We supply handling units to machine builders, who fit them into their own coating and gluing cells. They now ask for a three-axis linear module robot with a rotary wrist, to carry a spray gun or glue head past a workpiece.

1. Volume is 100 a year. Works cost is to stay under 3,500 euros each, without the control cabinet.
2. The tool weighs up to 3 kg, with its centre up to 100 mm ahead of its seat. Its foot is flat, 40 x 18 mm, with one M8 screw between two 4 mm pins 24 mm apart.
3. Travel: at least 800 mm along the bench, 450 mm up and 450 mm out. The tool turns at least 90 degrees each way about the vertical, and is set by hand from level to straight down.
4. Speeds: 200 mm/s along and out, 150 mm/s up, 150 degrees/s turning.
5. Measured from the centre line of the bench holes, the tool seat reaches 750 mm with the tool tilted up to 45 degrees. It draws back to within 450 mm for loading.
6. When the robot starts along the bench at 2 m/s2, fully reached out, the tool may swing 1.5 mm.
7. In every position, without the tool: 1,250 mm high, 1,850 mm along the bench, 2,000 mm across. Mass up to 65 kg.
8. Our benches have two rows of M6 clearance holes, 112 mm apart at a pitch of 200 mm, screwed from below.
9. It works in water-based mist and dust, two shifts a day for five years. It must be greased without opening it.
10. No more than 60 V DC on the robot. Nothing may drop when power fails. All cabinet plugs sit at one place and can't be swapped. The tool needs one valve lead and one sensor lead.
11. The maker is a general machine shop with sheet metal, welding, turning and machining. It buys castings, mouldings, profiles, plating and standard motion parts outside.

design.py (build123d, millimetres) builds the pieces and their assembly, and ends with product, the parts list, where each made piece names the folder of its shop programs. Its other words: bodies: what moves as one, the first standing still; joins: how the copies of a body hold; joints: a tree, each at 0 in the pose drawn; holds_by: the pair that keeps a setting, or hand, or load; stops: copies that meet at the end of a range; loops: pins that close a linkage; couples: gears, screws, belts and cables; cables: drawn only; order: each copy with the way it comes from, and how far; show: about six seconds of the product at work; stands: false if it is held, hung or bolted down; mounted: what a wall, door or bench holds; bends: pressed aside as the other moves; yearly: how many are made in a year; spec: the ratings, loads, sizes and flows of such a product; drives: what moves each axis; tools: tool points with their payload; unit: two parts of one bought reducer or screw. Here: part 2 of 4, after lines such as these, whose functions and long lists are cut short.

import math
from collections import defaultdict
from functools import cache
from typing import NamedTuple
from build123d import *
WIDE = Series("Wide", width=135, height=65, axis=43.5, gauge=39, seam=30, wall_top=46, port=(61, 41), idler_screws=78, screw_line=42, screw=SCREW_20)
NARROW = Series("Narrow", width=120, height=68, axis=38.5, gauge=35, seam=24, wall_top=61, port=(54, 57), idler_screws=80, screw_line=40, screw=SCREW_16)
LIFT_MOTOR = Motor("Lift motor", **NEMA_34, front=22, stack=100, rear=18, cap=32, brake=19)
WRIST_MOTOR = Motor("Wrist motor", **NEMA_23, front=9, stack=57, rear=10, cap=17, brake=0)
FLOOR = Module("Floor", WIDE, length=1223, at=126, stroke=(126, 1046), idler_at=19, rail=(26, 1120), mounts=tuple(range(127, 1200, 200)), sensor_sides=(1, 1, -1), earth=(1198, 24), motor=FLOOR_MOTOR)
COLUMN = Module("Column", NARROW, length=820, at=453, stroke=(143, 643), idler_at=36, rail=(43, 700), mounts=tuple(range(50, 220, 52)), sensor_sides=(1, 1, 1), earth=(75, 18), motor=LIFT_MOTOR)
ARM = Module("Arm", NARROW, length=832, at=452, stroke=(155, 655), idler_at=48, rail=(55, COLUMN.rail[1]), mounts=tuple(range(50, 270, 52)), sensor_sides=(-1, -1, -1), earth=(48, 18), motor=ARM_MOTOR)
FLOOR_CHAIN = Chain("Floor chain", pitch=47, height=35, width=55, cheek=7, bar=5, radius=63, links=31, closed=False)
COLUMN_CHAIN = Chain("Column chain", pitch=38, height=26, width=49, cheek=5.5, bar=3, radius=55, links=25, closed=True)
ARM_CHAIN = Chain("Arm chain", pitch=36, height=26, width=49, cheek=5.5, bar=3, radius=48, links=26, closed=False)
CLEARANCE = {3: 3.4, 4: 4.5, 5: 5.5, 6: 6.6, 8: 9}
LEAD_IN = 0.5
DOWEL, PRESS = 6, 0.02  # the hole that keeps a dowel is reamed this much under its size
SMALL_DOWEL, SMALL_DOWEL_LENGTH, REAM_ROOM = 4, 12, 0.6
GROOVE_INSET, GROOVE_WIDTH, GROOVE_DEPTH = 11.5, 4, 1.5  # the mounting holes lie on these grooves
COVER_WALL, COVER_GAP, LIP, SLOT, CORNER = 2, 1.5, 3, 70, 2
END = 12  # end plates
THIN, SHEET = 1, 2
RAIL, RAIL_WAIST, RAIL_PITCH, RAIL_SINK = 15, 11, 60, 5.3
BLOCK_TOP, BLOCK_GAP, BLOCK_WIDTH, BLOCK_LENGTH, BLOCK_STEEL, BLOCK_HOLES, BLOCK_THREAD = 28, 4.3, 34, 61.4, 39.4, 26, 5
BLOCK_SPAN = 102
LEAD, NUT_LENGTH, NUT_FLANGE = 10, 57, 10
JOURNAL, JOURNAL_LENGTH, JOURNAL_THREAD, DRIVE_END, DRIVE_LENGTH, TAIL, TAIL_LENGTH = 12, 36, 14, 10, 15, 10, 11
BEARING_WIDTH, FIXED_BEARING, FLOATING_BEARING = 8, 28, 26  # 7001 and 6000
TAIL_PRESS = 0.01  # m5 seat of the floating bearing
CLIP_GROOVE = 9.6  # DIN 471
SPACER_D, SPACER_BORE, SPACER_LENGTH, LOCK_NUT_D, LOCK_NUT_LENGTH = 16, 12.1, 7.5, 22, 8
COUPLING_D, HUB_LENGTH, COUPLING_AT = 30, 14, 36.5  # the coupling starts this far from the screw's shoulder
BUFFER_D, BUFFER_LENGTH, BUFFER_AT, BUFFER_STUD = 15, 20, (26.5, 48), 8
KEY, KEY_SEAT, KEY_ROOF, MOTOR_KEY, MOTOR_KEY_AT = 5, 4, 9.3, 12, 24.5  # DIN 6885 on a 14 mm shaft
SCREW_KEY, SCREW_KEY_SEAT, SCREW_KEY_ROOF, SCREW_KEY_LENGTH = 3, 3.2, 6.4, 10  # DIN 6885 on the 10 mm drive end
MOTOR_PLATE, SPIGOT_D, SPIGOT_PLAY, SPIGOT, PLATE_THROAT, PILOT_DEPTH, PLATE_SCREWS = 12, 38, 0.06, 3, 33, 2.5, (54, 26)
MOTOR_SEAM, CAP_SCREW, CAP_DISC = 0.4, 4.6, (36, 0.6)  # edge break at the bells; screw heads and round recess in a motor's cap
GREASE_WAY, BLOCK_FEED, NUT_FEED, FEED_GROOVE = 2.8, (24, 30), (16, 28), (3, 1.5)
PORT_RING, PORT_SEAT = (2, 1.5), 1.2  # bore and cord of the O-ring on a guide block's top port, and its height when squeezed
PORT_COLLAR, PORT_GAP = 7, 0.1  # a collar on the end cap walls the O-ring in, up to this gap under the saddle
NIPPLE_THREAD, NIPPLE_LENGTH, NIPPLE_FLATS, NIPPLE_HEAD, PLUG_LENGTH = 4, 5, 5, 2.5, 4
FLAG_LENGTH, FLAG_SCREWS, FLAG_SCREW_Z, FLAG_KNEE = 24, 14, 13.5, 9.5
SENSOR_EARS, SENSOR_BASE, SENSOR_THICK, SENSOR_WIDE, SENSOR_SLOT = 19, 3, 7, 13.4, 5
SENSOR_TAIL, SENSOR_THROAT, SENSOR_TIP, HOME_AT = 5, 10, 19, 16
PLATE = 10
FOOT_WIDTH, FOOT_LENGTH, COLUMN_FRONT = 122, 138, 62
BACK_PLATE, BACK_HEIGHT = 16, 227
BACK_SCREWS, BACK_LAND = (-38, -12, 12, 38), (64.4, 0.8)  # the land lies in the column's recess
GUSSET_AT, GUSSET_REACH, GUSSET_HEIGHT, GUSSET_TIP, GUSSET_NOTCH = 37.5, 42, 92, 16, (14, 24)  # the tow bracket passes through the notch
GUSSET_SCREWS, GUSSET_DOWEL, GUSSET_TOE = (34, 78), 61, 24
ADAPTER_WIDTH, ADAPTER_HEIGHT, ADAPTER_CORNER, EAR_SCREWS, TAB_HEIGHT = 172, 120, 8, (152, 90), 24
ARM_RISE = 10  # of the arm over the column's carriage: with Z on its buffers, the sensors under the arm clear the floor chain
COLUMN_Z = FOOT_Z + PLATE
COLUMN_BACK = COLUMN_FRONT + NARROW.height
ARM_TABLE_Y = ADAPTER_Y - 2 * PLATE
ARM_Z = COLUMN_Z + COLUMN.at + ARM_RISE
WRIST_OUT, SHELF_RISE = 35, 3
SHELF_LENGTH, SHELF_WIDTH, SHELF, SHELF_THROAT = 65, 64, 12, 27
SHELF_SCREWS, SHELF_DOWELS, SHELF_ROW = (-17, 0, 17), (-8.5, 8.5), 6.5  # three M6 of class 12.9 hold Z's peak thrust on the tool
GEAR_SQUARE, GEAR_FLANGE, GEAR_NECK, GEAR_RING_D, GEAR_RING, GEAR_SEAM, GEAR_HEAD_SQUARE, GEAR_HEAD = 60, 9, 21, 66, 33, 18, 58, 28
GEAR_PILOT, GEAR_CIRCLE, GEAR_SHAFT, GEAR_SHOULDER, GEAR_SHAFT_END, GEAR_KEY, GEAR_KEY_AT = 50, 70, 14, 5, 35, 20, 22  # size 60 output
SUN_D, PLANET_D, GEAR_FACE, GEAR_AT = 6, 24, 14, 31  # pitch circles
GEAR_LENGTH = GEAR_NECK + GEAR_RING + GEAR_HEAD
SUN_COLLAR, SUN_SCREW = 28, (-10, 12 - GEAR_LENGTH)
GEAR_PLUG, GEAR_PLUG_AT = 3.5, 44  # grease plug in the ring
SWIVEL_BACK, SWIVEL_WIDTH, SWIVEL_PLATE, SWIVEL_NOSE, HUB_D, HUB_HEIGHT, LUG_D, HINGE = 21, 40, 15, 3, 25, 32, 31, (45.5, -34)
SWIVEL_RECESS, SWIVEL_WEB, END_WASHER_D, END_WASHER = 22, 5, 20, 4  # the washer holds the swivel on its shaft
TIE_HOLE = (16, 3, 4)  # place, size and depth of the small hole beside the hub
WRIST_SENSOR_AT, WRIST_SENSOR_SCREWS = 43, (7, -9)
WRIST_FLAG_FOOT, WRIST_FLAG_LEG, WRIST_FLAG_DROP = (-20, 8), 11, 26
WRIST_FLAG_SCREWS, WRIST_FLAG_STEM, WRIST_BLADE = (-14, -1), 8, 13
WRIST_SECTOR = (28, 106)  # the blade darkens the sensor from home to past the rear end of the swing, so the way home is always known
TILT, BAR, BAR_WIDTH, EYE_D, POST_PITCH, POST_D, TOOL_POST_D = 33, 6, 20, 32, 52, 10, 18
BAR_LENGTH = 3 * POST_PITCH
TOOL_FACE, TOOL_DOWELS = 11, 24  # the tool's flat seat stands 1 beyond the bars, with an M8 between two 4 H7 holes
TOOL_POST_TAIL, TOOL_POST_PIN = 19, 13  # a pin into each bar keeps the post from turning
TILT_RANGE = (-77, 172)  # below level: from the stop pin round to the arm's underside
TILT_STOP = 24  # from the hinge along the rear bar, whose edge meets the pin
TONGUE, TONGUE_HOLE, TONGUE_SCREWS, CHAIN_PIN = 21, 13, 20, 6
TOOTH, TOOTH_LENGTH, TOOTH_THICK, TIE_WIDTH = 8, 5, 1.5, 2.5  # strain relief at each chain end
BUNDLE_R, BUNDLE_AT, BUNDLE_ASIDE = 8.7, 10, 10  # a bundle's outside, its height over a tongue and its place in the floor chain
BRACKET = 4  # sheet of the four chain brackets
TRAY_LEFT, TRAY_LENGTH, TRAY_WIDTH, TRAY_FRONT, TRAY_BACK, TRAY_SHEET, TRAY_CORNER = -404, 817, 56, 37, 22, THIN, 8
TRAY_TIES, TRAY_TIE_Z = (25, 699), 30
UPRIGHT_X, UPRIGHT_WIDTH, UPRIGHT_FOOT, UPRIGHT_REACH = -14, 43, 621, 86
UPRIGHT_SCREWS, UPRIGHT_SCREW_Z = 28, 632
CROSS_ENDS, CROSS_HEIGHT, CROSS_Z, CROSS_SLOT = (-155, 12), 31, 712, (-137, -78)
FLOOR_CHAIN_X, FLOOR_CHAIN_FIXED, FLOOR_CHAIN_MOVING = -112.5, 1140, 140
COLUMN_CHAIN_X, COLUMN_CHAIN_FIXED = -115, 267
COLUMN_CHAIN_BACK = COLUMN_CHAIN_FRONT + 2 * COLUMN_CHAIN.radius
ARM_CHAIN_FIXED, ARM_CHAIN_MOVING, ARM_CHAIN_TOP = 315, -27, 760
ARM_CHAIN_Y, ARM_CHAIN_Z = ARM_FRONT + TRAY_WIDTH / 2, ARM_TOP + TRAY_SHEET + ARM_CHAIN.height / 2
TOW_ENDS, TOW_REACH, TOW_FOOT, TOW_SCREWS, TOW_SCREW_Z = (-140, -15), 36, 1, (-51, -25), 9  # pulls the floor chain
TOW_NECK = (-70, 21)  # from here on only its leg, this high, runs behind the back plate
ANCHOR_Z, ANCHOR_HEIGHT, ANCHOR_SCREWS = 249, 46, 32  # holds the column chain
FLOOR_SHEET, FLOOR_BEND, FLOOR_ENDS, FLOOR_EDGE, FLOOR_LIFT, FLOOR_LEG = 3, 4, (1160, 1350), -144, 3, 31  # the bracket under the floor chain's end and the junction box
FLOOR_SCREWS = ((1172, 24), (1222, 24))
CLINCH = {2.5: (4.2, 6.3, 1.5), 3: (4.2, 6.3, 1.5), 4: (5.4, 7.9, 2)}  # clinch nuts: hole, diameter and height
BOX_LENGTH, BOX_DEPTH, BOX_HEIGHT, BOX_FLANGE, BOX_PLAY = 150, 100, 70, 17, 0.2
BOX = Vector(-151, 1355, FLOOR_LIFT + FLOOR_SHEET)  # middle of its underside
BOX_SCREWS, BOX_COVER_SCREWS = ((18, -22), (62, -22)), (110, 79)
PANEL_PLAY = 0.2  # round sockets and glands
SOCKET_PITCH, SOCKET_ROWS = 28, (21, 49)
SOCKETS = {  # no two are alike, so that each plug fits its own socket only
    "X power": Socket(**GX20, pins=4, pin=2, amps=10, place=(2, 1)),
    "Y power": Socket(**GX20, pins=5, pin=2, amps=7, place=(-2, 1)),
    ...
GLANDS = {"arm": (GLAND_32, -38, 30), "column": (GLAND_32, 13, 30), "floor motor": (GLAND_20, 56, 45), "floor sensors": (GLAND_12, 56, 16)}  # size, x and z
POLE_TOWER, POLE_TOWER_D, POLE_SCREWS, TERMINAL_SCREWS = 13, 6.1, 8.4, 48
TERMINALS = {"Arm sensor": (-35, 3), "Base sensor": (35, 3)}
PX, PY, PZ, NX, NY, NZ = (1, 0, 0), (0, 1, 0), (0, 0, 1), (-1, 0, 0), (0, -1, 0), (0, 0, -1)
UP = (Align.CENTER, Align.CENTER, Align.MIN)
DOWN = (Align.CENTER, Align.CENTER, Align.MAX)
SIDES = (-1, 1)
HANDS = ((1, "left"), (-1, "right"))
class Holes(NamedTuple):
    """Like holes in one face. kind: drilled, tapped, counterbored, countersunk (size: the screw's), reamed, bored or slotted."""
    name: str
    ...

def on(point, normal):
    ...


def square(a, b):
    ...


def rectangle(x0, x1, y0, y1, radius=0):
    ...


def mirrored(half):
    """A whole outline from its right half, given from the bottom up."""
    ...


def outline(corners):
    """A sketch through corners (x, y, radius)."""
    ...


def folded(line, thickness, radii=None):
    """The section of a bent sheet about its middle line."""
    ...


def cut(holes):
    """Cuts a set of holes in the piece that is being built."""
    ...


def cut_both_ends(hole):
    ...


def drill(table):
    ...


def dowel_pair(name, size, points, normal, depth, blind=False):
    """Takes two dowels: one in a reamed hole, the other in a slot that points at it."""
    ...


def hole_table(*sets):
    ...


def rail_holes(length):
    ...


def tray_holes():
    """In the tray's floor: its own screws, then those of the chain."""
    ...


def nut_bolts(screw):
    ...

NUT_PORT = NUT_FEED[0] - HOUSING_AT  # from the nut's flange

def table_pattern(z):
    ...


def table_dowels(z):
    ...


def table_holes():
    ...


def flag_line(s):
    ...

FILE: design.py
@cache
def make_flag(s):
    with BuildPart() as flag:
        with BuildSketch(Plane.YZ):
            add(folded(flag_line(s), THIN))
        extrude(amount=FLAG_LENGTH / 2, both=True)
        with Locations(*[on(p, PY) for p in table_holes()["left flag"].points]):
            Hole(CLEARANCE[3] / 2, THIN)
    return flag.part


# Plates between the modules

FOOT_OUTLINE = rectangle(COLUMN_FRONT - FLOOR.at, COLUMN_FRONT - FLOOR.at + FOOT_LENGTH, -FOOT_WIDTH / 2, FOOT_WIDTH / 2, CORNER)
FOOT_WINDOW = rectangle(-52, -4, -38, 38, 12)
FOOT_HOLES = hole_table(
    Holes("table", "counterbored", 6, table_pattern(PLATE), PZ, PLATE, sink=6.5),
    *dowel_pair("dowel", DOWEL, table_dowels(0), NZ, PLATE),
    Holes("back plate", "countersunk", 8, [(COLUMN_BACK + BACK_PLATE / 2 - FLOOR.at, y, 0) for y in BACK_SCREWS], NZ, PLATE),
    Holes("gussets", "countersunk", 5, [(COLUMN_BACK + BACK_PLATE + GUSSET_TOE - FLOOR.at, k * GUSSET_AT, 0) for k in SIDES], NZ, PLATE))


def make_column_foot():
    with BuildPart() as foot:
        with BuildSketch():
            add(outline(FOOT_OUTLINE))
            add(outline(FOOT_WINDOW), mode=Mode.SUBTRACT)
        extrude(amount=PLATE)
        drill(FOOT_HOLES)
    return foot.part


BACK_LAND_OUTLINE = rectangle(-BACK_LAND[0] / 2, BACK_LAND[0] / 2, END + 1, BACK_HEIGHT)
BACK_WINDOW = rectangle(-27, 27, 35, BACK_HEIGHT - 17, 12)
BACK_HOLES = hole_table(
    Holes("column", "counterbored", 6, [(k * (NARROW.width / 2 - GROOVE_INSET), BACK_PLATE, z) for k in SIDES for z in COLUMN.mounts[::k]], PY, BACK_PLATE, sink=6.5),
    Holes("foot", "tapped", 8, [(x, BACK_PLATE / 2, 0) for x in BACK_SCREWS], NZ, 17, blind=True),
    Holes("gussets", "counterbored", 5, [(k * GUSSET_AT, 0, z) for k in SIDES for z in GUSSET_SCREWS[::k]], NY, BACK_PLATE, sink=6),
    Holes("gusset dowels", "reamed", DOWEL, [(k * GUSSET_AT, BACK_PLATE, GUSSET_DOWEL) for k in SIDES], PY, BACK_PLATE),
    Holes("tow bracket", "tapped", 5, [(x, BACK_PLATE, TOW_SCREW_Z) for x in TOW_SCREWS], PY, 9.5, blind=True),
    Holes("anchor bracket", "tapped", 4, [(-NARROW.width / 2, BACK_PLATE / 2, ANCHOR_Z - COLUMN_Z + k * ANCHOR_SCREWS / 2) for k in SIDES], NX, 9.5, blind=True))


def make_back_plate():
    with BuildPart() as plate:
        Box(NARROW.width, BACK_PLATE, BACK_HEIGHT, align=(Align.CENTER, Align.MIN, Align.MIN))
        with BuildSketch(Plane.XZ):
            add(outline(BACK_LAND_OUTLINE))
        extrude(amount=BACK_LAND[1])
        with BuildSketch(Plane.XZ):
            add(outline(BACK_WINDOW))
        extrude(amount=BACK_PLATE, both=True, mode=Mode.SUBTRACT)
        drill(BACK_HOLES)
    return plate.part


# Two gussets put the column's backward pitch on the foot 50 mm behind the back plate's screws
GUSSET_OUTLINE = [(GUSSET_NOTCH[0], 0, 1), (GUSSET_REACH, 0, 1), (GUSSET_REACH, GUSSET_TIP, CORNER), (GUSSET_TIP, GUSSET_HEIGHT, CORNER), (0, GUSSET_HEIGHT, 1),
                  (0, GUSSET_NOTCH[1], 1), (*GUSSET_NOTCH, 8.5)]
GUSSET_HOLES = hole_table(
    Holes("back plate", "tapped", 5, [(0, y, PLATE / 2) for y in GUSSET_SCREWS], NX, 11.5, blind=True),
    Holes("dowel", "reamed", DOWEL - PRESS, [(0, GUSSET_DOWEL, PLATE / 2)], NX, 10, blind=True, reach=10),
    Holes("foot", "tapped", 5, [(GUSSET_TOE, 0, PLATE / 2)], NY, 11.5, blind=True))


@cache
def make_gusset():
    with BuildPart() as gusset:
        with BuildSketch():
            add(outline(GUSSET_OUTLINE))
        extrude(amount=PLATE)
        drill(GUSSET_HOLES)
    return gusset.part


# Both adapter plates: x to the right, y up, z toward the arm
LIFT_PLATE_OUTLINE = [(x, y, ADAPTER_CORNER) for x, y in square(ADAPTER_WIDTH, ADAPTER_HEIGHT)]
ADAPTER_WINDOW = [(x, y, 12) for x, y in square(72, 72)]
LIFT_PLATE_HOLES = hole_table(
    Holes("table", "counterbored", 6, [(y, x, z) for x, y, z in table_pattern(PLATE)], PZ, PLATE, sink=6.5),
    *dowel_pair("table dowel", DOWEL, [(y, x, z) for x, y, z in table_dowels(0)], NZ, PLATE),
    Holes("ears", "drilled", CLEARANCE[6], [(x, y + ARM_RISE / 2, 0) for x, y in square(*EAR_SCREWS)], NZ, PLATE),
    Holes("ear dowels", "reamed", DOWEL - PRESS, [(k * EAR_SCREWS[0] / 2, ARM_RISE / 2, 0) for k in SIDES], NZ, PLATE))


def make_lift_plate():
    with BuildPart() as plate:
        with BuildSketch():
            add(outline(LIFT_PLATE_OUTLINE))
            add(outline(ADAPTER_WINDOW), mode=Mode.SUBTRACT)
        extrude(amount=PLATE)
        drill(LIFT_PLATE_HOLES)
    return plate.part


TAB = [(UPRIGHT_X + x, y, r) for x, y, r in mirrored([(UPRIGHT_WIDTH / 2, ADAPTER_HEIGHT / 2, 9), (UPRIGHT_WIDTH / 2, ADAPTER_HEIGHT / 2 + TAB_HEIGHT, CORNER)])]
ARM_PLATE_OUTLINE = LIFT_PLATE_OUTLINE[:3] + TAB + LIFT_PLATE_OUTLINE[3:]
ARM_PLATE_HOLES = hole_table(
    Holes("table", "counterbored", 6, table_pattern(0), NZ, PLATE, sink=6.5),
    *dowel_pair("table dowel", DOWEL, table_dowels(PLATE), PZ, PLATE),
    Holes("ears", "tapped", 6, [(x, y - ARM_RISE / 2, 0) for x, y in square(*EAR_SCREWS)], NZ, PLATE),
    *dowel_pair("ear dowel", DOWEL, [(k * EAR_SCREWS[0] / 2, -ARM_RISE / 2, PLATE) for k in SIDES], PZ, PLATE),
    Holes("upright", "tapped", 5, [(UPRIGHT_X + k * UPRIGHT_SCREWS / 2, UPRIGHT_SCREW_Z - ARM_Z, PLATE) for k in SIDES], PZ, PLATE))


def make_arm_plate():
    with BuildPart() as plate:
        with BuildSketch():
            add(outline(ARM_PLATE_OUTLINE))
            add(outline(ADAPTER_WINDOW), mode=Mode.SUBTRACT)
        extrude(amount=PLATE)
        drill(ARM_PLATE_HOLES)
    return plate.part


# Wrist

GEAR_BOLTS = square(GEAR_CIRCLE / math.sqrt(2), GEAR_CIRCLE / math.sqrt(2))
SHELF_END = SHELF_LENGTH - WRIST_OUT
SHELF_OUTLINE = rectangle(-WRIST_OUT, SHELF_END, -SHELF_WIDTH / 2, SHELF_WIDTH / 2, 1)
SHELF_HOLES = hole_table(
    Holes("pilot", "bored", GEAR_PILOT, [(0, 0, 0)], PZ, PILOT_DEPTH, blind=True),  # size 60 gearbox
    Holes("throat", "bored", SHELF_THROAT, [(0, 0, -PILOT_DEPTH)], PZ, SHELF - PILOT_DEPTH),
    Holes("gearbox", "drilled", CLEARANCE[5], [(x, y, -SHELF) for x, y in GEAR_BOLTS], NZ, SHELF),
    Holes("end plate", "tapped", 6, [(-WRIST_OUT, y, -SHELF_ROW) for y in SHELF_SCREWS], NX, 15.5, blind=True),
    *dowel_pair("dowel", SMALL_DOWEL, [(-WRIST_OUT, y, -SHELF_ROW) for y in SHELF_DOWELS], NX, 7, blind=True),
    Holes("flag", "tapped", 3, [(SHELF_END, y, -SHELF / 2) for y in WRIST_FLAG_SCREWS], PX, 6, blind=True))


def make_wrist_shelf():
    with BuildPart() as shelf:
        with BuildSketch():
            add(outline(SHELF_OUTLINE))
        extrude(amount=-SHELF)
        drill(SHELF_HOLES)
    return shelf.part


LUG_BACK, LUG_FRONT, LUG_BOTTOM = HINGE[0] - LUG_D / 2, HINGE[0] + LUG_D / 2, HINGE[1] - LUG_D / 2
SWIVEL_OUTLINE = [(-SWIVEL_BACK, 0, 0), (-SWIVEL_BACK, -SWIVEL_PLATE, 0), (LUG_BACK, -SWIVEL_PLATE, 0),
                  (LUG_BACK, LUG_BOTTOM, LUG_D // 2), (LUG_FRONT, LUG_BOTTOM, LUG_D // 2), (LUG_FRONT, 0, SWIVEL_NOSE)]
STOP_PIN = Vector(HINGE[0], SWIVEL_WIDTH / 2, HINGE[1]) + Vector(TILT_STOP, 0, (BAR_WIDTH + DOWEL) / 2).rotate(Axis.Y, TILT_RANGE[0])
SWIVEL_HOLES = hole_table(
    Holes("shaft", "reamed", GEAR_SHAFT, [(0, 0, HUB_HEIGHT)], PZ, HUB_HEIGHT + SWIVEL_WEB),  # H7
    Holes("washer recess", "bored", SWIVEL_RECESS, [(0, 0, -SWIVEL_PLATE)], NZ, SWIVEL_PLATE - SWIVEL_WEB, blind=True),
    Holes("sensor", "tapped", 3, [(WRIST_SENSOR_AT + k * WRIST_SENSOR_SCREWS[0] / 2, WRIST_SENSOR_SCREWS[1], 0) for k in SIDES], PZ, 6, blind=True),
    Holes("tie", "drilled", TIE_HOLE[1], [(TIE_HOLE[0], WRIST_SENSOR_SCREWS[1], 0)], PZ, TIE_HOLE[2], blind=True),
    Holes("stop pin", "reamed", DOWEL - PRESS, [STOP_PIN], PY, 11, blind=True),
    Holes("hinge", "drilled", 6.1, [(HINGE[0], -SWIVEL_WIDTH / 2, HINGE[1])], NY, SWIVEL_WIDTH))


def make_swivel():
    with BuildPart() as swivel:
        with BuildSketch(Plane.XZ):
            add(outline(SWIVEL_OUTLINE))
        extrude(amount=SWIVEL_WIDTH / 2, both=True)
        Cylinder(HUB_D / 2, HUB_HEIGHT, align=UP)
        drill(SWIVEL_HOLES)
        with Locations((0, 0, -SWIVEL_WEB)):  # DIN 6885 keyway
            Box(KEY_ROOF, KEY, HUB_HEIGHT + SWIVEL_WEB, align=(Align.MIN, Align.CENTER, Align.MIN), mode=Mode.SUBTRACT)
    return swivel.part


def make_end_washer():
    with BuildPart() as washer:
        Cylinder(END_WASHER_D / 2, END_WASHER, align=UP)
        Hole(CLEARANCE[5] / 2)
    return washer.part


BAR_HOLES = hole_table(
    Holes("hinge", "drilled", 6.1, [(0, 0, BAR)], PZ, BAR),
    Holes("posts", "countersunk", 5, [(k * POST_PITCH, 0, BAR) for k in (1, 2)], PZ, BAR),
    Holes("tool post", "drilled", 6.1, [(BAR_LENGTH, 0, BAR)], PZ, BAR),
    Holes("pin", "reamed", SMALL_DOWEL, [(BAR_LENGTH - TOOL_POST_PIN, 0, 0)], NZ, 3.5, blind=True, reach=3.5))


@cache
def make_tool_bar():
    with BuildPart() as bar:
        with BuildSketch() as face:
            Circle(EYE_D / 2)
            SlotCenterPoint((BAR_LENGTH / 2, 0), (BAR_LENGTH, 0), BAR_WIDTH)
            fillet([v for v in face.vertices() if 0 < v.X < EYE_D], BAR)
        extrude(amount=BAR)
        drill(BAR_HOLES)
    return bar.part


POST_THREAD = Holes("bar", "tapped", 5, [(0, 0, SWIVEL_WIDTH / 2)], PZ, 11.5, blind=True)


@cache
def make_spacer_post():
    with BuildPart() as post:
        Cylinder(POST_D / 2, SWIVEL_WIDTH)
        chamfer(post.edges().filter_by(GeomType.CIRCLE), LEAD_IN)
        cut_both_ends(POST_THREAD)
    return post.part


TOOL_POST_OUTLINE = [(x, y, radius) for y, x, radius in mirrored([(TOOL_POST_D / 2, -TOOL_POST_TAIL, TOOL_POST_D / 2 - 1), (TOOL_POST_D / 2, TOOL_FACE, CORNER)])]
TOOL_POST_HOLES = hole_table(
    Holes("tool", "tapped", 8, [(TOOL_FACE, 0, 0)], PX, 16, blind=True),
    Holes("tool dowels", "reamed", SMALL_DOWEL, [(TOOL_FACE, 0, k * TOOL_DOWELS / 2) for k in SIDES], PX, 5, blind=True),
    *[Holes(f"{hand} screw", "tapped", 6, [(0, 0, k * SWIVEL_WIDTH / 2)], (0, 0, k), 10, blind=True) for k, hand in HANDS],
    *[Holes(f"{hand} pin", "reamed", SMALL_DOWEL - PRESS, [(-TOOL_POST_PIN, 0, k * SWIVEL_WIDTH / 2)], (0, 0, k), 10, blind=True) for k, hand in HANDS])


def make_tool_post():
    with BuildPart() as post:
        with BuildSketch():
            add(outline(TOOL_POST_OUTLINE))
        extrude(amount=SWIVEL_WIDTH / 2, both=True)
        drill(TOOL_POST_HOLES)
    return post.part


def blade_tangent(angle):
    """On the sensor's circle, with x along it."""
    return Rot(0, 0, angle) * Pos(WRIST_SENSOR_AT, 0) * Rot(0, 0, 90)


def wrist_flag_line():
    """Seen from above: a foot on the shelf's end, a leg outward, and the blade, which is rolled about the wrist's axis."""
    (first, last), (front, leg), foot = WRIST_SECTOR, WRIST_FLAG_FOOT, SHELF_END + THIN / 2
    along = lambda angle, x: tuple((blade_tangent(angle) * Pos(x, 0)).position)[:2]
    lead = (along(first, 0)[1] - leg) / math.cos(math.radians(first))
    return [(foot, front), (foot, leg), along(first, -lead), along(first, WRIST_SENSOR_AT * math.tan(math.radians(last - first) / 2)), along(last, THIN)]


WRIST_FLAG_RADII = (THIN, THIN, WRIST_SENSOR_AT - THIN / 2)


def make_wrist_flag():
    reach, stem = 3 * WRIST_SENSOR_AT, blade_tangent(WRIST_SECTOR[0]) * Pos(-THIN, 0, 0)
    with BuildPart() as flag:
        with BuildSketch():
            add(folded(wrist_flag_line(), THIN, WRIST_FLAG_RADII))
        extrude(amount=-WRIST_FLAG_DROP)
        with Locations(stem * Pos(-WRIST_FLAG_STEM, 0, -WRIST_FLAG_LEG), Pos(0, WRIST_FLAG_FOOT[1] + THIN, -WRIST_FLAG_LEG) * Rot(0, 0, 90)):  # the sensor passes under foot and leg
            Box(reach, reach, WRIST_FLAG_DROP, align=(Align.MAX, Align.CENTER, Align.MAX), mode=Mode.SUBTRACT)
        with Locations(stem * Pos(0, 0, WRIST_BLADE - WRIST_FLAG_DROP)):  # the blade passes under the shelf
            Box(reach, reach, WRIST_FLAG_DROP, align=(Align.MIN, Align.CENTER, Align.MIN), mode=Mode.SUBTRACT)
        with Locations(*[on(p, PX) for p in SHELF_HOLES["flag"].points]):
            Hole(CLEARANCE[3] / 2, THIN)
    return flag.part


# Chain tray and brackets

TRAY_LINE = [(TRAY_SHEET / 2, TRAY_FRONT), (TRAY_SHEET / 2, TRAY_SHEET / 2), (TRAY_WIDTH - TRAY_SHEET / 2, TRAY_SHEET / 2), (TRAY_WIDTH - TRAY_SHEET / 2, TRAY_BACK)]


def make_chain_tray():
    with BuildPart() as tray:
        with BuildSketch(Plane.YZ):
            add(folded(TRAY_LINE, TRAY_SHEET))
        extrude(amount=TRAY_LENGTH)
        fillet(tray.edges().filter_by(Axis.Y).sort_by(Axis.Z)[-4:], TRAY_CORNER)
        with Locations(*tray_holes(), (ARM.at - TRAY_LEFT - ARM.earth[0], ARM.earth[1])):
            Hole(CLEARANCE[4] / 2, TRAY_SHEET)
        with Locations(*[on((x, 0, TRAY_TIE_Z), NY) for x in TRAY_TIES]):
            Hole(2, TRAY_SHEET)
    return tray.part


UPRIGHT_TOP = ARM_CHAIN_TOP + ARM_CHAIN.height / 2 - UPRIGHT_FOOT
UPRIGHT_LINE = [(-BRACKET / 2, 0), (-BRACKET / 2, UPRIGHT_TOP + BRACKET / 2), (-UPRIGHT_REACH, UPRIGHT_TOP + BRACKET / 2)]
UPRIGHT_HOLES = hole_table(Holes("cross plate", "tapped", 4, [(k * UPRIGHT_SCREWS / 2, 0, CROSS_Z - UPRIGHT_FOOT) for k in SIDES], PY, BRACKET))


def make_upright_bracket():
    chain = ARM_CHAIN_MOVING + ARM_CHAIN.height / 2 + TONGUE_HOLE - UPRIGHT_X
    with BuildPart() as bracket:
        with BuildSketch(Plane.YZ):
            add(folded(UPRIGHT_LINE, BRACKET))
        extrude(amount=UPRIGHT_WIDTH / 2, both=True)
        fillet(bracket.edges().filter_by(Axis.Z).group_by(Axis.Y)[0], CORNER)
        with Locations(*[on((k * UPRIGHT_SCREWS / 2, 0, UPRIGHT_SCREW_Z - UPRIGHT_FOOT), NY) for k in SIDES]):
            Hole(CLEARANCE[5] / 2, BRACKET)
        with Locations(*[(chain, ARM_CHAIN_Y - ARM_TABLE_Y + k * TONGUE_SCREWS / 2, UPRIGHT_TOP) for k in SIDES]):
            Hole(CLEARANCE[4] / 2, BRACKET)
        drill(UPRIGHT_HOLES)
    return bracket.part


def make_cross_plate():
    with BuildPart() as plate:
        with BuildSketch():
            add(outline(rectangle(*CROSS_ENDS, -CROSS_HEIGHT / 2, CROSS_HEIGHT / 2, 1)))
            with Locations((sum(CROSS_SLOT) / 2, 0)):
                SlotOverall(CROSS_SLOT[1] - CROSS_SLOT[0], CLEARANCE[4], mode=Mode.SUBTRACT)
            with Locations(*[(UPRIGHT_X + k * UPRIGHT_SCREWS / 2, 0) for k in SIDES]):
                Circle(CLEARANCE[4] / 2, mode=Mode.SUBTRACT)
        extrude(amount=BRACKET)
    return plate.part


TOW_TOP = 2 * FLOOR_CHAIN.radius - COLUMN_Z
TOW_LINE = [(BRACKET / 2, TOW_FOOT), (BRACKET / 2, TOW_TOP - BRACKET / 2), (TOW_REACH, TOW_TOP - BRACKET / 2)]


def make_tow_bracket():
    chain = FLOOR_CHAIN_MOVING + FLOOR_CHAIN.height / 2 + TONGUE_HOLE - COLUMN_BACK - BACK_PLATE
    with BuildPart() as bracket:
        with BuildSketch(Plane.YZ.offset(TOW_ENDS[0])):
            add(folded(TOW_LINE, BRACKET))
        extrude(amount=TOW_ENDS[1] - TOW_ENDS[0])
        with BuildSketch(Plane.XZ):
            add(outline(rectangle(TOW_NECK[0], 0, TOW_NECK[1], 2 * TOW_TOP, 1.5)))
        extrude(amount=-TOW_REACH, mode=Mode.SUBTRACT)
        fillet(bracket.edges().filter_by(Axis.Z).group_by(Axis.Y)[-1], CORNER)
        with Locations(*[on((x, 0, TOW_SCREW_Z), PY) for x in TOW_SCREWS]):
            Hole(CLEARANCE[5] / 2, BRACKET)
        with Locations(*[(FLOOR_CHAIN_X + k * TONGUE_SCREWS / 2, chain, TOW_TOP) for k in SIDES]):
            Hole(CLEARANCE[4] / 2, BRACKET)
    return bracket.part


ANCHOR_REACH = COLUMN_CHAIN_BACK + COLUMN_CHAIN.height / 2 - COLUMN_BACK
ANCHOR_LINE = [(-(NARROW.width + BRACKET) / 2, 1), (-(NARROW.width + BRACKET) / 2, ANCHOR_REACH + BRACKET / 2), (COLUMN_CHAIN_X - COLUMN_CHAIN.width / 2, ANCHOR_REACH + BRACKET / 2)]


def make_anchor_bracket():
    chain = COLUMN_CHAIN_FIXED - COLUMN_CHAIN.height / 2 - TONGUE_HOLE - ANCHOR_Z
    with BuildPart() as bracket:
        with BuildSketch():
            add(folded(ANCHOR_LINE, BRACKET))
        extrude(amount=ANCHOR_HEIGHT / 2, both=True)
        fillet(bracket.edges().filter_by(Axis.Y).group_by(Axis.X)[0], CORNER)
        with Locations(*[on((-NARROW.width / 2, BACK_PLATE / 2, k * ANCHOR_SCREWS / 2), NX) for k in SIDES],
                       *[on((COLUMN_CHAIN_X + k * TONGUE_SCREWS / 2, ANCHOR_REACH, chain), PY) for k in SIDES]):
            Hole(CLEARANCE[4] / 2, BRACKET)
    return bracket.part


FLOOR_LINE = [(-(WIDE.width + FLOOR_SHEET) / 2, FLOOR_LEG), (-(WIDE.width + FLOOR_SHEET) / 2, FLOOR_LIFT + FLOOR_SHEET / 2), (FLOOR_EDGE, FLOOR_LIFT + FLOOR_SHEET / 2)]
FLOOR_NUTS = [(FLOOR_CHAIN_X + k * TONGUE_SCREWS / 2, FLOOR_CHAIN_FIXED + FLOOR_CHAIN.height / 2 + TONGUE_HOLE) for k in SIDES] + [(BOX.X + x, BOX.Y + y) for x, y in BOX_SCREWS]
FLOOR_HOLES = hole_table(Holes("clinch nuts", "drilled", CLINCH[4][0], [(x, y - FLOOR_ENDS[0], FLOOR_LIFT) for x, y in FLOOR_NUTS], NZ, FLOOR_SHEET))


def make_floor_bracket():
    with BuildPart() as bracket:
        with BuildSketch(Plane.XZ):
            add(folded(FLOOR_LINE, FLOOR_SHEET, FLOOR_BEND))
        extrude(amount=FLOOR_ENDS[0] - FLOOR_ENDS[1])
        fillet(bracket.edges().filter_by(Axis.Z).group_by(Axis.X)[0], TRAY_CORNER)
        with Locations(*[on((-WIDE.width / 2, y - FLOOR_ENDS[0], z), NX) for y, z in (*FLOOR_SCREWS, FLOOR.earth)]):
            Hole(CLEARANCE[4] / 2, FLOOR_SHEET)
        drill(FLOOR_HOLES)
    return bracket.part


# Junction box: the glands are in its near wall, the sockets in its far wall, and the cover closes its top and both ends

def socket_place(name):
    """On the wall's inner face, with z outward."""
    column, row = SOCKETS[name].place
    return Location(Plane((column * SOCKET_PITCH, BOX_DEPTH / 2 - SHEET, SOCKET_ROWS[row]), x_dir=NX, z_dir=PY))


def gland_place(name):
    """On the wall's outer face, with z outward."""
    _, x, z = GLANDS[name]
    return Location(Plane((x, -BOX_DEPTH / 2, z), x_dir=PX, z_dir=NY))


PANEL_HALF = [((BOX_DEPTH - SHEET) / 2, SHEET / 2), ((BOX_DEPTH - SHEET) / 2, BOX_HEIGHT - SHEET / 2), (BOX_DEPTH / 2 - BOX_FLANGE, BOX_HEIGHT - SHEET / 2)]
PANEL_LINE = [(-y, z) for y, z in PANEL_HALF[::-1]] + PANEL_HALF
PANEL_HOLES = hole_table(
    Holes("bracket", "drilled", CLEARANCE[4], [(x, y, SHEET) for x, y in BOX_SCREWS], PZ, SHEET),
    Holes("terminal nuts", "drilled", CLINCH[2.5][0], [(x + k * TERMINAL_SCREWS / 2, y, 0) for x, y in TERMINALS.values() for k in SIDES], NZ, SHEET),
    Holes("cover nuts", "drilled", CLINCH[3][0], [(x, y, BOX_HEIGHT) for x, y in square(*BOX_COVER_SCREWS)], PZ, SHEET))


def make_socket_panel():
    with BuildPart() as panel:
        with BuildSketch(Plane.YZ):
            add(folded(PANEL_LINE, SHEET))
        extrude(amount=BOX_LENGTH / 2, both=True)
        with Locations((0, 0, BOX_HEIGHT)), GridLocations(BOX_LENGTH, 1, 2, 1):  # room for the cover's bends
            Box(2 * (THIN - BOX_PLAY), BOX_DEPTH, 2.5 * SHEET, align=DOWN, mode=Mode.SUBTRACT)
        for place, size in [(socket_place(name), g.thread) for name, g in SOCKETS.items()] + [(gland_place(name), g.thread) for name, (g, _, _) in GLANDS.items()]:
            with Locations(place):  # GX12, GX16 and GX20 sockets; M12, M20 and M32 glands
                Hole((size + PANEL_PLAY) / 2, SHEET)
        drill(PANEL_HOLES)
    return panel.part


BOX_COVER_LINE = [(k * ((BOX_LENGTH + THIN) / 2 + BOX_PLAY), z) for k in SIDES for z in (BOX_HEIGHT + THIN / 2, BOX_PLAY)[::k]]


def make_socket_cover():
    with BuildPart() as cover:
        with BuildSketch(Plane.XZ):
            add(folded(BOX_COVER_LINE, THIN))
        extrude(amount=BOX_DEPTH / 2, both=True)
        with Locations(*PANEL_HOLES["cover nuts"].points):
            Hole(CLEARANCE[3] / 2, THIN)
    return cover.part


# Bought: guides, screws, bearings, couplings and buffers

def rail_section(play):
    side, waist = RAIL / 2 + play, RAIL_WAIST / 2 + play
    return outline(mirrored([(side, 0, 0), (side, 6.8, 0), (waist, 8.7, 0), (waist, 10.2, 0), (side, 12, 0), (side, RAIL - 0.8 + play, 0), (side - 0.8, RAIL + play, 0)]))


@cache
def make_rail(length):
    with BuildPart() as rail:
        with BuildSketch(Plane.YZ):
            add(rail_section(0))
        extrude(amount=length)
        chamfer(rail.faces().filter_by(Axis.X).edges().filter_by(lambda edge: edge.center().Z > 0), LEAD_IN)
        with Locations(*[(x, 0, RAIL) for x in rail_holes(length)]):
            CounterBoreHole(CLEARANCE[4] / 2, 3.75, RAIL_SINK)
    return rail.part


@cache
def make_guide_block():
    with BuildPart() as block:
        with Locations((0, 0, BLOCK_GAP)):
            Box(BLOCK_STEEL, BLOCK_WIDTH, BLOCK_TOP - BLOCK_GAP, align=UP)
            Box(BLOCK_LENGTH, BLOCK_WIDTH - 1, BLOCK_TOP - BLOCK_GAP - 1, align=UP)  # end caps
        with BuildSketch(Plane.YZ):
            add(rail_section(0.05))
        extrude(amount=BLOCK_LENGTH / 2, both=True, mode=Mode.SUBTRACT)
        with Locations(*[(x, y, BLOCK_TOP) for x, y in square(BLOCK_HOLES, BLOCK_HOLES)]):
            Hole(2, BLOCK_THREAD)
        with Locations((BLOCK_SPAN / 2 - BLOCK_FEED[0], 0, BLOCK_TOP)):  # top grease port in the end cap
            with Locations((0, 0, -PORT_GAP)):
                Cylinder(PORT_COLLAR / 2, PORT_SEAT, align=DOWN)
            CounterBoreHole(0.5, PORT_RING[0] / 2 + PORT_RING[1] + 0.3, PORT_SEAT, BLOCK_THREAD)
    return block.part

SCREW_KEY_PLACE = Location(Plane((0, -SCREW_KEY_SEAT, -JOURNAL_LENGTH - DRIVE_LENGTH / 2), x_dir=PZ, z_dir=NY))


@cache
def make_ball_screw(screw, length):  # without its ball track
    with BuildPart() as shaft:
        Cylinder(screw.d / 2, length, align=UP)
        chamfer(shaft.edges().filter_by(GeomType.CIRCLE), (screw.d - 14.4) / 2)  # the shoulders touch the inner rings only
        Cylinder(JOURNAL / 2, JOURNAL_LENGTH, align=DOWN)
        Cylinder(DRIVE_END / 2, JOURNAL_LENGTH + DRIVE_LENGTH, align=DOWN)
        Cylinder((TAIL + TAIL_PRESS) / 2, length + TAIL_LENGTH, align=UP)
        ends = shaft.edges().filter_by(GeomType.CIRCLE).sort_by(Axis.Z)
        chamfer([ends[0], ends[-1]], LEAD_IN)
        with BuildSketch(Plane.XY.offset(length + BEARING_WIDTH)):
            Circle(TAIL)
            Circle(CLIP_GROOVE / 2, mode=Mode.SUBTRACT)
        extrude(amount=1.1, mode=Mode.SUBTRACT)
        with BuildSketch(SCREW_KEY_PLACE):
            SlotOverall(SCREW_KEY_LENGTH, SCREW_KEY)
        extrude(amount=SCREW_KEY, mode=Mode.SUBTRACT)
    return shaft.part


@cache
def make_ball_nut(screw):
    with BuildPart() as nut:
        with BuildSketch():
            Circle(screw.flange_d / 2)
            Rectangle(screw.flange_d, screw.flats, mode=Mode.INTERSECT)
            with Locations(*nut_bolts(screw)):
                Circle(CLEARANCE[screw.bolt] / 2, mode=Mode.SUBTRACT)
        extrude(amount=-NUT_FLANGE)
        Cylinder((screw.nut_d - 0.04) / 2, NUT_LENGTH - NUT_FLANGE, align=UP)
        chamfer(nut.edges().sort_by(Axis.Z)[-1], 0.8)
        Hole(screw.d / 2 + 0.2)
        with Locations(on((0, 0, NUT_PORT), PY)):  # grease hole in the body
            Cylinder(GREASE_WAY / 2, screw.nut_d, align=UP, mode=Mode.SUBTRACT)
    return nut.part


@cache
def make_inner_ring(bore):
    with BuildPart() as ring:
        Cylinder(bore / 2 + 2.55, BEARING_WIDTH, align=UP)
        Hole(bore / 2)
    return ring.part


@cache
def make_outer_ring(bore, d):
    with BuildPart() as ring:
        Cylinder(d / 2, BEARING_WIDTH, align=UP)
        chamfer(ring.edges().filter_by(GeomType.CIRCLE), 0.3)
        Hole(bore / 2 + 2.85)
    return ring.part


@cache
def make_lock_nut():
    with BuildPart() as nut:
        Cylinder(LOCK_NUT_D / 2, LOCK_NUT_LENGTH, align=UP)
        chamfer(nut.edges().filter_by(GeomType.CIRCLE), LEAD_IN)
        with PolarLocations(LOCK_NUT_D / 2, 4):
            Box(4, 3, LOCK_NUT_LENGTH, align=UP, mode=Mode.SUBTRACT)
        Hole(JOURNAL / 2)
        with BuildSketch(Rot(0, 0, 45) * on((LOCK_NUT_D / 2, 0, LOCK_NUT_LENGTH / 2), PX)):  # socket of its set screw
            RegularPolygon(1, 6, major_radius=False)
        extrude(amount=-2, mode=Mode.SUBTRACT)
    return nut.part


@cache
def make_circlip():
    with BuildPart() as ring:
        with BuildSketch():
            with Locations((0, 0.4)):
                Circle(CLIP_GROOVE / 2 + 1.4)
            with Locations((0, -5.4)):
                RectangleRounded(8.4, 4.4, 1)
            Circle(CLIP_GROOVE / 2, mode=Mode.SUBTRACT)
            Rectangle(2.4, CLIP_GROOVE, align=(Align.CENTER, Align.MAX), mode=Mode.SUBTRACT)
            with Locations((-2.7, -6), (2.7, -6)):
                Circle(0.75, mode=Mode.SUBTRACT)
        extrude(amount=1)
    return ring.part


def jaws(count, first):
    """Jaws of 40 degrees, seen along the coupling."""
    reach = COUPLING_D * math.tan(math.radians(20))
    with BuildSketch() as face:
        with PolarLocations(0, count, first):
            Polygon((0, 0), (COUPLING_D, -reach), (COUPLING_D, reach), align=None)
        Circle(COUPLING_D / 2, mode=Mode.INTERSECT)
        Circle(KEY_ROOF + 0.4, mode=Mode.SUBTRACT)
    return face.sketch


@cache
def make_coupling_hub(bore):
    clamp = Plane((-11, 5, HUB_LENGTH / 2), z_dir=PY)
    keyway = (SCREW_KEY, SCREW_KEY_ROOF) if bore == DRIVE_END else (KEY, KEY_ROOF)
    with BuildPart() as hub:
        Cylinder(COUPLING_D / 2, HUB_LENGTH, align=UP)
        Hole(bore / 2)
        chamfer(hub.edges().group_by(Axis.Z)[0], LEAD_IN)
        with BuildSketch(Plane.XY.offset(HUB_LENGTH)):
            add(jaws(3, 90))
        extrude(amount=HUB_LENGTH - 1.5)
        Box(COUPLING_D, 1, HUB_LENGTH, align=(Align.MAX, Align.CENTER, Align.MIN), mode=Mode.SUBTRACT)  # slit
        with Locations(clamp):  # the M3 clamp screw across the slit
            Cylinder(3, 10, align=UP, mode=Mode.SUBTRACT)
            add(make_cap_screw(3, 12))
        Box(*keyway, HUB_LENGTH, align=(Align.CENTER, Align.MIN, Align.MIN), mode=Mode.SUBTRACT)
    return hub.part


@cache
def make_coupling_spider():
    with BuildPart() as spider:
        with BuildSketch():
            Circle(COUPLING_D / 2 - 0.2)
            Circle(7.5, mode=Mode.SUBTRACT)
            add(jaws(6, 30), mode=Mode.SUBTRACT)
        extrude(amount=HUB_LENGTH)
    return spider.part


def key_seat(z):
    """The floor of a DIN 6885 keyway on the +y side of a 14 mm shaft."""
    return Location(Plane((0, KEY_SEAT, z), x_dir=PZ, z_dir=PY))


@cache
def make_key(side, length):
    with BuildPart() as key:
        with BuildSketch():
            SlotOverall(length, side)
        extrude(amount=side)
        chamfer(key.faces().sort_by(Axis.Z)[0].edges() + key.faces().sort_by(Axis.Z)[-1].edges(), 0.06 * side)
    return key.part


@cache
def make_buffer():
    with BuildPart() as buffer:
        with Locations((0, 0, 2)):
            Cylinder(BUFFER_D / 2, BUFFER_LENGTH - 2, align=UP)
        fillet(buffer.edges().sort_by(Axis.Z)[-1], 1.5)
    return buffer.part


@cache
def make_buffer_stud():
    with BuildPart() as stud:
        Cylinder(BUFFER_D / 2, 2, align=UP)
        Cylinder(2, BUFFER_STUD, align=DOWN)
    return stud.part


@cache
def make_grease_nipple():  # funnel type, for a needle nozzle
    with BuildPart() as nipple:
        Cylinder(NIPPLE_THREAD / 2, NIPPLE_LENGTH, align=DOWN)
        chamfer(nipple.edges().sort_by(Axis.Z)[0], LEAD_IN)
        Hole(1)
        with BuildSketch():
            RegularPolygon(NIPPLE_FLATS / 2, 6, major_radius=False)
        extrude(amount=NIPPLE_HEAD)
        with Locations((0, 0, NIPPLE_HEAD)):
            Cone(0.8, 2, 1.2, align=DOWN, mode=Mode.SUBTRACT)
    return nipple.part


@cache
def make_port_ring():
    with BuildPart() as ring:
        Torus(sum(PORT_RING) / 2, PORT_RING[1] / 2)
    return ring.part


# Bought: motors. The flange lies on z = 0, the shaft points to +z, and the cables leave on the +x side.

def motor_section(m):
    with BuildSketch() as face:
        Rectangle(m.frame, m.frame)
        with GridLocations(m.frame, m.frame, 2, 2):  # flutes for the mounting screws
            RectangleRounded(2 * m.flute, 2 * m.flute, m.flute / 2, mode=Mode.SUBTRACT)
        fillet([v for v in face.vertices() if max(abs(v.X), abs(v.Y)) > m.frame / 2 - 0.01], m.flute / 5)
    return face.sketch


def motor_inside(m):
    """Radii of bearings, rotor and coil room, and the height of the coil heads"""
    return round(0.19 * m.frame), round(0.3 * m.frame), round(0.42 * m.frame), round(0.04 * m.frame)


def motor_back(m):
    return -(m.front + m.stack + m.rear)


def outlet(m, side):
    """Where the encoder cable (-1), the power cable (1) or the brake's lead (3) plugs in, from the flange's side."""
    return m.frame / 2 + 4.5, side * 4, -(m.front + m.stack) - 1


@cache
def make_front_bell(m):
    bearing, _, room, head = motor_inside(m)
    with BuildPart() as bell:
        with BuildSketch():
            add(motor_section(m))
        extrude(amount=-m.front)
        chamfer(bell.edges().group_by(Axis.Z)[0], MOTOR_SEAM)
        with BuildSketch():
            RectangleRounded(m.frame, m.frame, 4)
            with GridLocations(m.bolts, m.bolts, 2, 2):
                Circle((m.bolt + 0.5) / 2, mode=Mode.SUBTRACT)
        extrude(amount=-m.flange)
        Cylinder((m.pilot - 0.04) / 2, PILOT_DEPTH - 0.5, align=UP)
        Hole(m.shaft / 2 + 0.1)
        with Locations((0, 0, -m.front)):
            Cylinder(room, head + 1, align=UP, mode=Mode.SUBTRACT)
            Cylinder(bearing + 0.03, m.front - 1, align=UP, mode=Mode.SUBTRACT)
    return bell.part


@cache
def make_stator(m):
    _, bore, room, _ = motor_inside(m)
    with BuildPart() as stator:
        with BuildSketch(Plane.XY.offset(-m.front)):
            add(motor_section(m))
            Circle(room, mode=Mode.SUBTRACT)
            with PolarLocations(room * 0.8, 8):  # poles
                Rectangle(room / 2, room / 4)
            Circle(bore + 0.2, mode=Mode.SUBTRACT)
            if m == LIFT_MOTOR:  # two weld grooves in each face
                with PolarLocations(m.frame / 2, 4), GridLocations(1, 0.4 * m.frame, 1, 2):
                    Rectangle(1.2, 1.2, rotation=45, mode=Mode.SUBTRACT)
        extrude(amount=-m.stack)
    return stator.part


@cache
def make_windings(m):
    _, bore, room, head = motor_inside(m)
    with BuildPart() as coils:
        with Locations((0, 0, -m.front - m.stack / 2)):
            with PolarLocations((bore + room) / 2, 8):
                Box(room - bore - 3, room / 2, m.stack + 2 * head)
                Box(room - bore, room / 4, m.stack, mode=Mode.SUBTRACT)
    return coils.part


@cache
def make_rear_bell(m):
    bearing, _, room, head = motor_inside(m)
    top = -(m.front + m.stack)
    with BuildPart() as bell:
        with BuildSketch(Plane.XY.offset(top)):
            add(motor_section(m))
        extrude(amount=-m.rear)
        chamfer(bell.faces().filter_by(Axis.Z).edges(), MOTOR_SEAM)
        with Locations(outlet(m, 0)):  # cable outlet
            Box(9, 18, m.rear - 2, align=DOWN)
        with Locations(outlet(m, 1), outlet(m, -1)):
            Hole(3.1, 4)
        if m.brake:
            with Locations(outlet(m, 3)):
                Box(9, 6, m.rear - 2, align=DOWN)
                Hole(1.6, 4)
        with Locations((0, 0, top)):
            Hole(room, head + 1)
            Hole(bearing + 0.03, m.rear - 2)
            Hole(m.shaft / 2 + 0.1)
    return bell.part


@cache
def make_motor_cap(m):
    with BuildPart() as cap:
        with BuildSketch(Plane.XY.offset(motor_back(m))):
            add(motor_section(m))
        extrude(amount=-m.cap)
        chamfer(cap.edges().group_by(Axis.Z)[0], m.flute / 6)
        with Locations((0, 0, motor_back(m))):
            Hole(0.45 * m.frame, m.cap - 2)
        top = Plane.XY.offset(motor_back(m) - m.cap)
        with BuildSketch(top), PolarLocations(0.4 * m.frame, 4, 45):  # sunk screw heads
            Circle(CAP_SCREW / 2 + MOTOR_SEAM)
            Circle(CAP_SCREW / 2, mode=Mode.SUBTRACT)
            RegularPolygon(1, 6, major_radius=False)
        extrude(amount=1.2, mode=Mode.SUBTRACT)
        if m == WRIST_MOTOR:
            with BuildSketch(top):
                Circle(CAP_DISC[0] / 2)
            extrude(amount=CAP_DISC[1], mode=Mode.SUBTRACT)
            with Locations(on((-m.frame / 2, m.frame / 4, top.origin.Z + 4), NX)):  # window of the cap's catch
                Hole(1.5, 1.5)
    return cap.part


@cache
def make_encoder_board(m):
    seat = motor_back(m) - m.brake
    with BuildPart() as board:
        with Locations((0, 0, seat)):
            with PolarLocations(16, 3, 60):
                Cylinder(2, 5, align=DOWN)
        with Locations((0, 0, seat - 5)):
            Cylinder(19, 1.6, align=DOWN)
        with Locations((10, 0, seat - 5)):  # read head
            Box(6, 8, 1.5, align=UP)
        with Locations((12, 0, seat - 6.6)):  # plug
            Box(5, 14, 3, align=DOWN)
    return board.part


@cache
def make_rotor(m):
    bearing, bore, _, head = motor_inside(m)
    tail = motor_back(m) - m.brake - 3
    with BuildPart() as rotor:
        with Locations((0, 0, tail)):
            Cylinder(m.shaft / 2, m.shaft_length - tail, align=UP)
            Cylinder(12.5, 1, align=UP)  # code disc
        chamfer(rotor.edges().sort_by(Axis.Z)[-1], LEAD_IN)
        with Locations((0, 0, -m.front)):
            Cylinder(bore, m.stack, align=DOWN)
        with Locations((0, 0, -1.05)):  # the two bearings
            Cylinder(bearing, m.front - head - 2, align=DOWN)
        with Locations((0, 0, motor_back(m) + 2.05)):
            Cylinder(bearing, m.rear - head - 3, align=UP)
        if m == WRIST_MOTOR:
            with Locations((0, m.shaft - 0.5, m.shaft_length)):  # flat
                Box(m.shaft, m.shaft, 18, align=DOWN, mode=Mode.SUBTRACT)
        else:
            with BuildSketch(key_seat(MOTOR_KEY_AT)):
                SlotOverall(MOTOR_KEY, KEY)
            extrude(amount=KEY, mode=Mode.SUBTRACT)
    return rotor.part


def make_brake_coil(m):
    with BuildPart() as coil:
        with Locations((0, 0, motor_back(m) - 4.2)):
            Cylinder(38, m.brake - 4.2, align=DOWN)
            Hole(9)
        with Locations((0, 0, motor_back(m))):
            with PolarLocations(33, 3):
                Cylinder(3.5, 5, align=DOWN)
    return coil.part


def make_brake_disc(m):
    with BuildPart() as disc:
        with Locations((0, 0, motor_back(m) - 0.1)):
            Cylinder(28.5, 4, align=DOWN)
            Hole(m.shaft / 2)
    return disc.part


# Bought: planetary gearbox. The output flange lies on z = 0, and the shaft points to +z.

def make_gearbox_flange():
    with BuildPart() as flange:
        with BuildSketch():
            RectangleRounded(GEAR_SQUARE, GEAR_SQUARE, 3)
            with Locations(*GEAR_BOLTS):
                Circle(CLEARANCE[5] / 2, mode=Mode.SUBTRACT)
        extrude(amount=-GEAR_FLANGE)
        with Locations((0, 0, -GEAR_NECK)):
            Cylinder((GEAR_PILOT - 0.04) / 2, GEAR_NECK + PILOT_DEPTH - 0.5, align=UP)
            Cylinder(17.53, GEAR_NECK - 1, align=UP, mode=Mode.SUBTRACT)  # bearing seat
        Hole(8.6)
    return flange.part


def make_gearbox_ring():
    with BuildPart() as ring:
        with Locations((0, 0, -GEAR_NECK)):
            Cylinder(GEAR_RING_D / 2, GEAR_RING, align=DOWN)
        chamfer(ring.edges().filter_by(GeomType.CIRCLE), LEAD_IN)
        with Locations((0, 0, -GEAR_NECK - GEAR_SEAM)):
            Hole(SUN_D / 2 + PLANET_D)
        with BuildSketch(Plane.XY.offset(-GEAR_NECK - GEAR_SEAM)):  # seam
            Circle(GEAR_RING_D)
            Circle(GEAR_RING_D / 2 - 0.4, mode=Mode.SUBTRACT)
        extrude(amount=0.6, mode=Mode.SUBTRACT)
        with BuildSketch(on((-GEAR_RING_D / 2, 0, -GEAR_PLUG_AT), NX)):
            Circle(GEAR_PLUG / 2 + MOTOR_SEAM)
            Circle(GEAR_PLUG / 2, mode=Mode.SUBTRACT)
            RegularPolygon(0.75, 6, major_radius=False)
        extrude(amount=-1.2, mode=Mode.SUBTRACT)
    return ring.part


def make_gearbox_head():
    m = WRIST_MOTOR
    with BuildPart() as head:
        with BuildSketch(Plane.XY.offset(-GEAR_LENGTH)):
            RectangleRounded(GEAR_HEAD_SQUARE, GEAR_HEAD_SQUARE, CORNER)
            Circle(SUN_COLLAR / 2 + 2.5, mode=Mode.SUBTRACT)
        extrude(amount=GEAR_HEAD)
        with BuildSketch(Plane.XZ):  # the corners run out into the ring
            low = GEAR_HEAD - GEAR_LENGTH
            Polygon((GEAR_RING_D / 2 - 1, low), (GEAR_RING_D / 2 + 9, low - 6), (GEAR_RING_D / 2 + 9, low), align=None)
        revolve(axis=Axis.Z, mode=Mode.SUBTRACT)
        with Locations((0, 0, -GEAR_LENGTH)):  # NEMA 23 face
            Hole(m.pilot / 2, PILOT_DEPTH)
            with GridLocations(m.bolts, m.bolts, 2, 2):
                Hole(m.bolt / 2, 10)
        with Locations(on((-GEAR_HEAD_SQUARE / 2, *SUN_SCREW), NX)):  # way to the sun's clamp screw
            Hole(3, GEAR_HEAD_SQUARE / 2)
    return head.part


def make_gearbox_carrier():
    with BuildPart() as carrier:
        Cylinder(GEAR_SHAFT / 2 - 0.01, GEAR_SHAFT_END, align=UP)
        chamfer(carrier.edges().sort_by(Axis.Z)[-1], LEAD_IN)
        with Locations((0, 0, GEAR_SHOULDER)):
            Cylinder(8.5, GEAR_AT, align=DOWN)
        with Locations((0, 0, -1.05), (0, 0, -12)):  # two sealed bearings
            Cylinder(17.5, 8, align=DOWN)
        with Locations((0, 0, -GEAR_AT)):
            Cylinder(23, GEAR_AT - GEAR_NECK - 0.1, align=UP)
            with PolarLocations((SUN_D + PLANET_D) / 2, 3):
                Cylinder(3, GEAR_FACE, align=DOWN)
        with BuildSketch(key_seat(GEAR_KEY_AT)):
            SlotOverall(GEAR_KEY, KEY)
        extrude(amount=KEY, mode=Mode.SUBTRACT)
        with Locations((0, 0, GEAR_SHAFT_END)):
            Hole(2.5, 14)
    return carrier.part


@cache
def make_gearbox_planet():  # drawn at its pitch circle
    with BuildPart() as planet:
        Cylinder(PLANET_D / 2 - 0.1, GEAR_FACE, align=DOWN)
        Hole(3)
    return planet.part


def make_gearbox_sun():
    m = WRIST_MOTOR
    with BuildPart() as sun:
        with Locations((0, 0, 4 - GEAR_LENGTH)):
            Cylinder(SUN_COLLAR / 2, GEAR_HEAD - 5, align=UP)
            Cylinder(SUN_D / 2, GEAR_LENGTH - 4 - GEAR_AT - 0.5, align=UP)
            Box(1, SUN_COLLAR, 16, align=(Align.CENTER, Align.MAX, Align.MIN), mode=Mode.SUBTRACT)  # slit
        with Locations(on((-4, *SUN_SCREW), NX)):  # the M4 clamp screw across the slit
            Cylinder(3.8, 10, align=UP, mode=Mode.SUBTRACT)
            add(make_cap_screw(4, 10))
        with BuildSketch(Plane.XY.offset(-GEAR_LENGTH)):
            Circle(m.shaft / 2)
            with Locations((0, m.shaft - 0.5)):
                Rectangle(m.shaft, m.shaft, mode=Mode.SUBTRACT)
        extrude(amount=m.shaft_length + 0.5, mode=Mode.SUBTRACT)
    return sun.part


# Bought: cable chains. A link runs along x from its holes to its pins, and bends toward +z.

def chain_cheeks(c, start, end, holes, pins):
    """Two side plates: the outer half carries the holes at the start, the inner half the pins at the end."""
    r, half, lap = c.height / 2, c.width / 2, c.cheek / 2 - 0.1
    horn = 0.55 * r
    with BuildPart() as cheeks:
        for y, thick, outer, inner in ((half, lap, True, False), (half, c.cheek, False, False), (half - c.cheek + lap, lap, False, True)):
            with BuildSketch(Plane.XZ.offset(-y)):
                add(outline(rectangle(start + horn * (holes and not outer), end - horn * (pins and not inner), -r, r)))
                for x, joint, own in ((start, holes, outer), (end, pins, inner)):
                    if joint:
                        with Locations((x, 0)):
                            Circle(r if own else r + 0.5, mode=Mode.ADD if own else Mode.SUBTRACT)
            extrude(amount=thick)
        if holes:
            with Locations(on((start, half, 0), PY)):
                Hole(CHAIN_PIN / 2 + 0.15, c.cheek)
                Hole(CHAIN_PIN / 2 + 1.5, 0.5)  # recess round the pin
        if pins:
            with Locations(on((end, half - 0.5, 0), PY)):
                Cylinder(CHAIN_PIN / 2, c.cheek - 1, align=DOWN)
                Hole(CHAIN_PIN / 4, c.cheek)
        mirror(about=Plane.XZ)
    return cheeks.part


@cache
def make_chain_link(c):  # without the stops between its cheeks
    inside, edge = c.width - 2 * c.cheek, (c.height - c.bar) / 2
    with BuildPart() as link:
        add(chain_cheeks(c, 0, c.pitch, True, True))
        with Locations((c.pitch / 2, 0, edge), (c.pitch / 2, 0, -edge)):
            Box(0.45 * c.pitch, inside, c.bar)
        if c.closed:
            with Locations((c.pitch / 2, 0, -edge)):
                Box(c.pitch - 1, inside - 0.4, c.bar)
    return link.part


def tie_seats(c, way, face):
    """On the tongue's inner face, where each bundle is tied to its tooth."""
    side = math.copysign(1, face)
    lanes = [k * BUNDLE_ASIDE for k in SIDES] if c == FLOOR_CHAIN else [0]
    return [Location(Plane((way * (c.height / 2 + TONGUE + TOOTH_LENGTH / 2), y, face - side * c.bar), x_dir=(way, 0, 0), z_dir=(0, 0, -side))) for y in lanes]


def make_chain_end(c, way, face):
    """The end link with pins (way -1) or with holes (1). Its tongue lies on the bracket at z = face."""
    r, side = c.height / 2, math.copysign(1, face)
    with BuildPart() as link:
        add(chain_cheeks(c, min(0, way * (r + TONGUE)), max(0, way * (r + TONGUE)), way > 0, way < 0))
        with Locations((way * (r + 2 + TONGUE / 2), 0, face - side * c.bar / 2)):
            Box(TONGUE - 4, c.width - 2 * c.cheek, c.bar)
        with Locations((way * (r + 1 + TONGUE / 2), 0, face + side * r / 2)):  # room for the bracket
            Box(TONGUE, c.width, r, mode=Mode.SUBTRACT)
        cut(tongue_holes(c, way, face))
        with BuildSketch(*tie_seats(c, way, face)):
            Rectangle(TOOTH_LENGTH, TOOTH)
            with Locations((TOOTH_LENGTH / 2, 0)):
                Rectangle(2, TOOTH + 3)
        extrude(amount=-TOOTH_THICK)
    return link.part


def tongue_holes(c, way, face):
    side = math.copysign(1, face)
    return Holes("tongue", "countersunk", 4, [(way * (c.height / 2 + TONGUE_HOLE), k * TONGUE_SCREWS / 2, face - side * c.bar) for k in SIDES], (0, 0, -side), c.bar)


# Bought: sensors, sockets and clips

@cache
def make_axis_sensor():
    with BuildPart() as sensor:
        with BuildSketch():
            SlotCenterToCenter(SENSOR_EARS, SENSOR_THICK)
            with GridLocations(SENSOR_EARS, 1, 2, 1):
                Circle(CLEARANCE[3] / 2, mode=Mode.SUBTRACT)
        extrude(amount=SENSOR_BASE)
        with Locations((0, -SENSOR_TAIL, 0)):
            Box(SENSOR_THICK, SENSOR_TAIL + SENSOR_TIP, SENSOR_WIDE, align=(Align.CENTER, Align.MIN, Align.MIN))
        with Locations((0, SENSOR_THROAT, SENSOR_WIDE / 2)):
            Box(SENSOR_THICK, SENSOR_TIP, SENSOR_SLOT, align=(Align.CENTER, Align.MIN, Align.CENTER), mode=Mode.SUBTRACT)
    return sensor.part


def make_wrist_sensor():
    pitch, y = WRIST_SENSOR_SCREWS
    with BuildPart() as sensor:
        Box(SENSOR_WIDE, SENSOR_THICK, SENSOR_TIP - 1, align=UP)
        chamfer(sensor.edges().filter_by(Axis.Y).group_by(Axis.Z)[-1], 1.5)
        with Locations((0, 0, SENSOR_THROAT - 2)):
            Box(SENSOR_SLOT, SENSOR_THICK, SENSOR_TIP, align=UP, mode=Mode.SUBTRACT)
        Box(SENSOR_WIDE, 4 - y, SENSOR_BASE, align=(Align.CENTER, Align.MAX, Align.MIN))
        with Locations((-pitch / 2, y), (pitch / 2, y)):
            Hole(CLEARANCE[3] / 2)
    return sensor.part


def socket_pins(g):
    """From six pins on, one stands in the middle."""
    ring = g.pins - (g.pins > 5)
    return [Location()] * (g.pins - ring) + PolarLocations(g.circle / 2, ring, 90 + 180 / ring).local_locations


@cache
def make_socket_shell(g):
    with BuildPart() as shell:
        Cylinder(g.thread / 2, g.back, align=DOWN)
        Cylinder(g.flange / 2, 2.5, align=DOWN)
        Cylinder(g.thread / 2, g.front, align=UP)
        chamfer(shell.faces().sort_by(Axis.Z)[-1].edges(), 0.4)
        Hole(g.bore / 2)
        with Locations((0, g.bore / 2)):  # keyway
            Box(2.2, 1.2, g.front, align=UP, mode=Mode.SUBTRACT)
    return shell.part


@cache
def make_socket_insert(g):
    with BuildPart() as insert:
        with BuildSketch(Plane.XY.offset(-g.back)):
            Circle(g.bore / 2)
            with Locations(*socket_pins(g)):
                Circle(g.pin / 2, mode=Mode.SUBTRACT)
        extrude(amount=g.back + 1)
    return insert.part


@cache
def make_socket_pins(g):
    cups = Plane.XY.offset(-g.back - g.cup)
    with BuildPart() as pins:
        with BuildSketch(cups), Locations(*socket_pins(g)):
            Circle(g.pin / 2)
        extrude(amount=g.cup + g.back + g.front - 2)
        chamfer(pins.faces().group_by(Axis.Z)[-1].edges(), 0.2 * g.pin)
        with BuildSketch(cups), Locations(*socket_pins(g)):
            Circle(0.32 * g.pin)
        extrude(amount=g.cup - 0.5, mode=Mode.SUBTRACT)
    return pins.part


@cache
def make_socket_nut(g):
    """Its origin lies 2 mm under its face."""
    with BuildPart() as nut:
        with BuildSketch(Plane.XY.offset(SHEET)):
            RegularPolygon(g.nut / 2, 6, major_radius=False)
            Circle(g.thread / 2 + 0.04, mode=Mode.SUBTRACT)
        extrude(amount=2)
    return nut.part
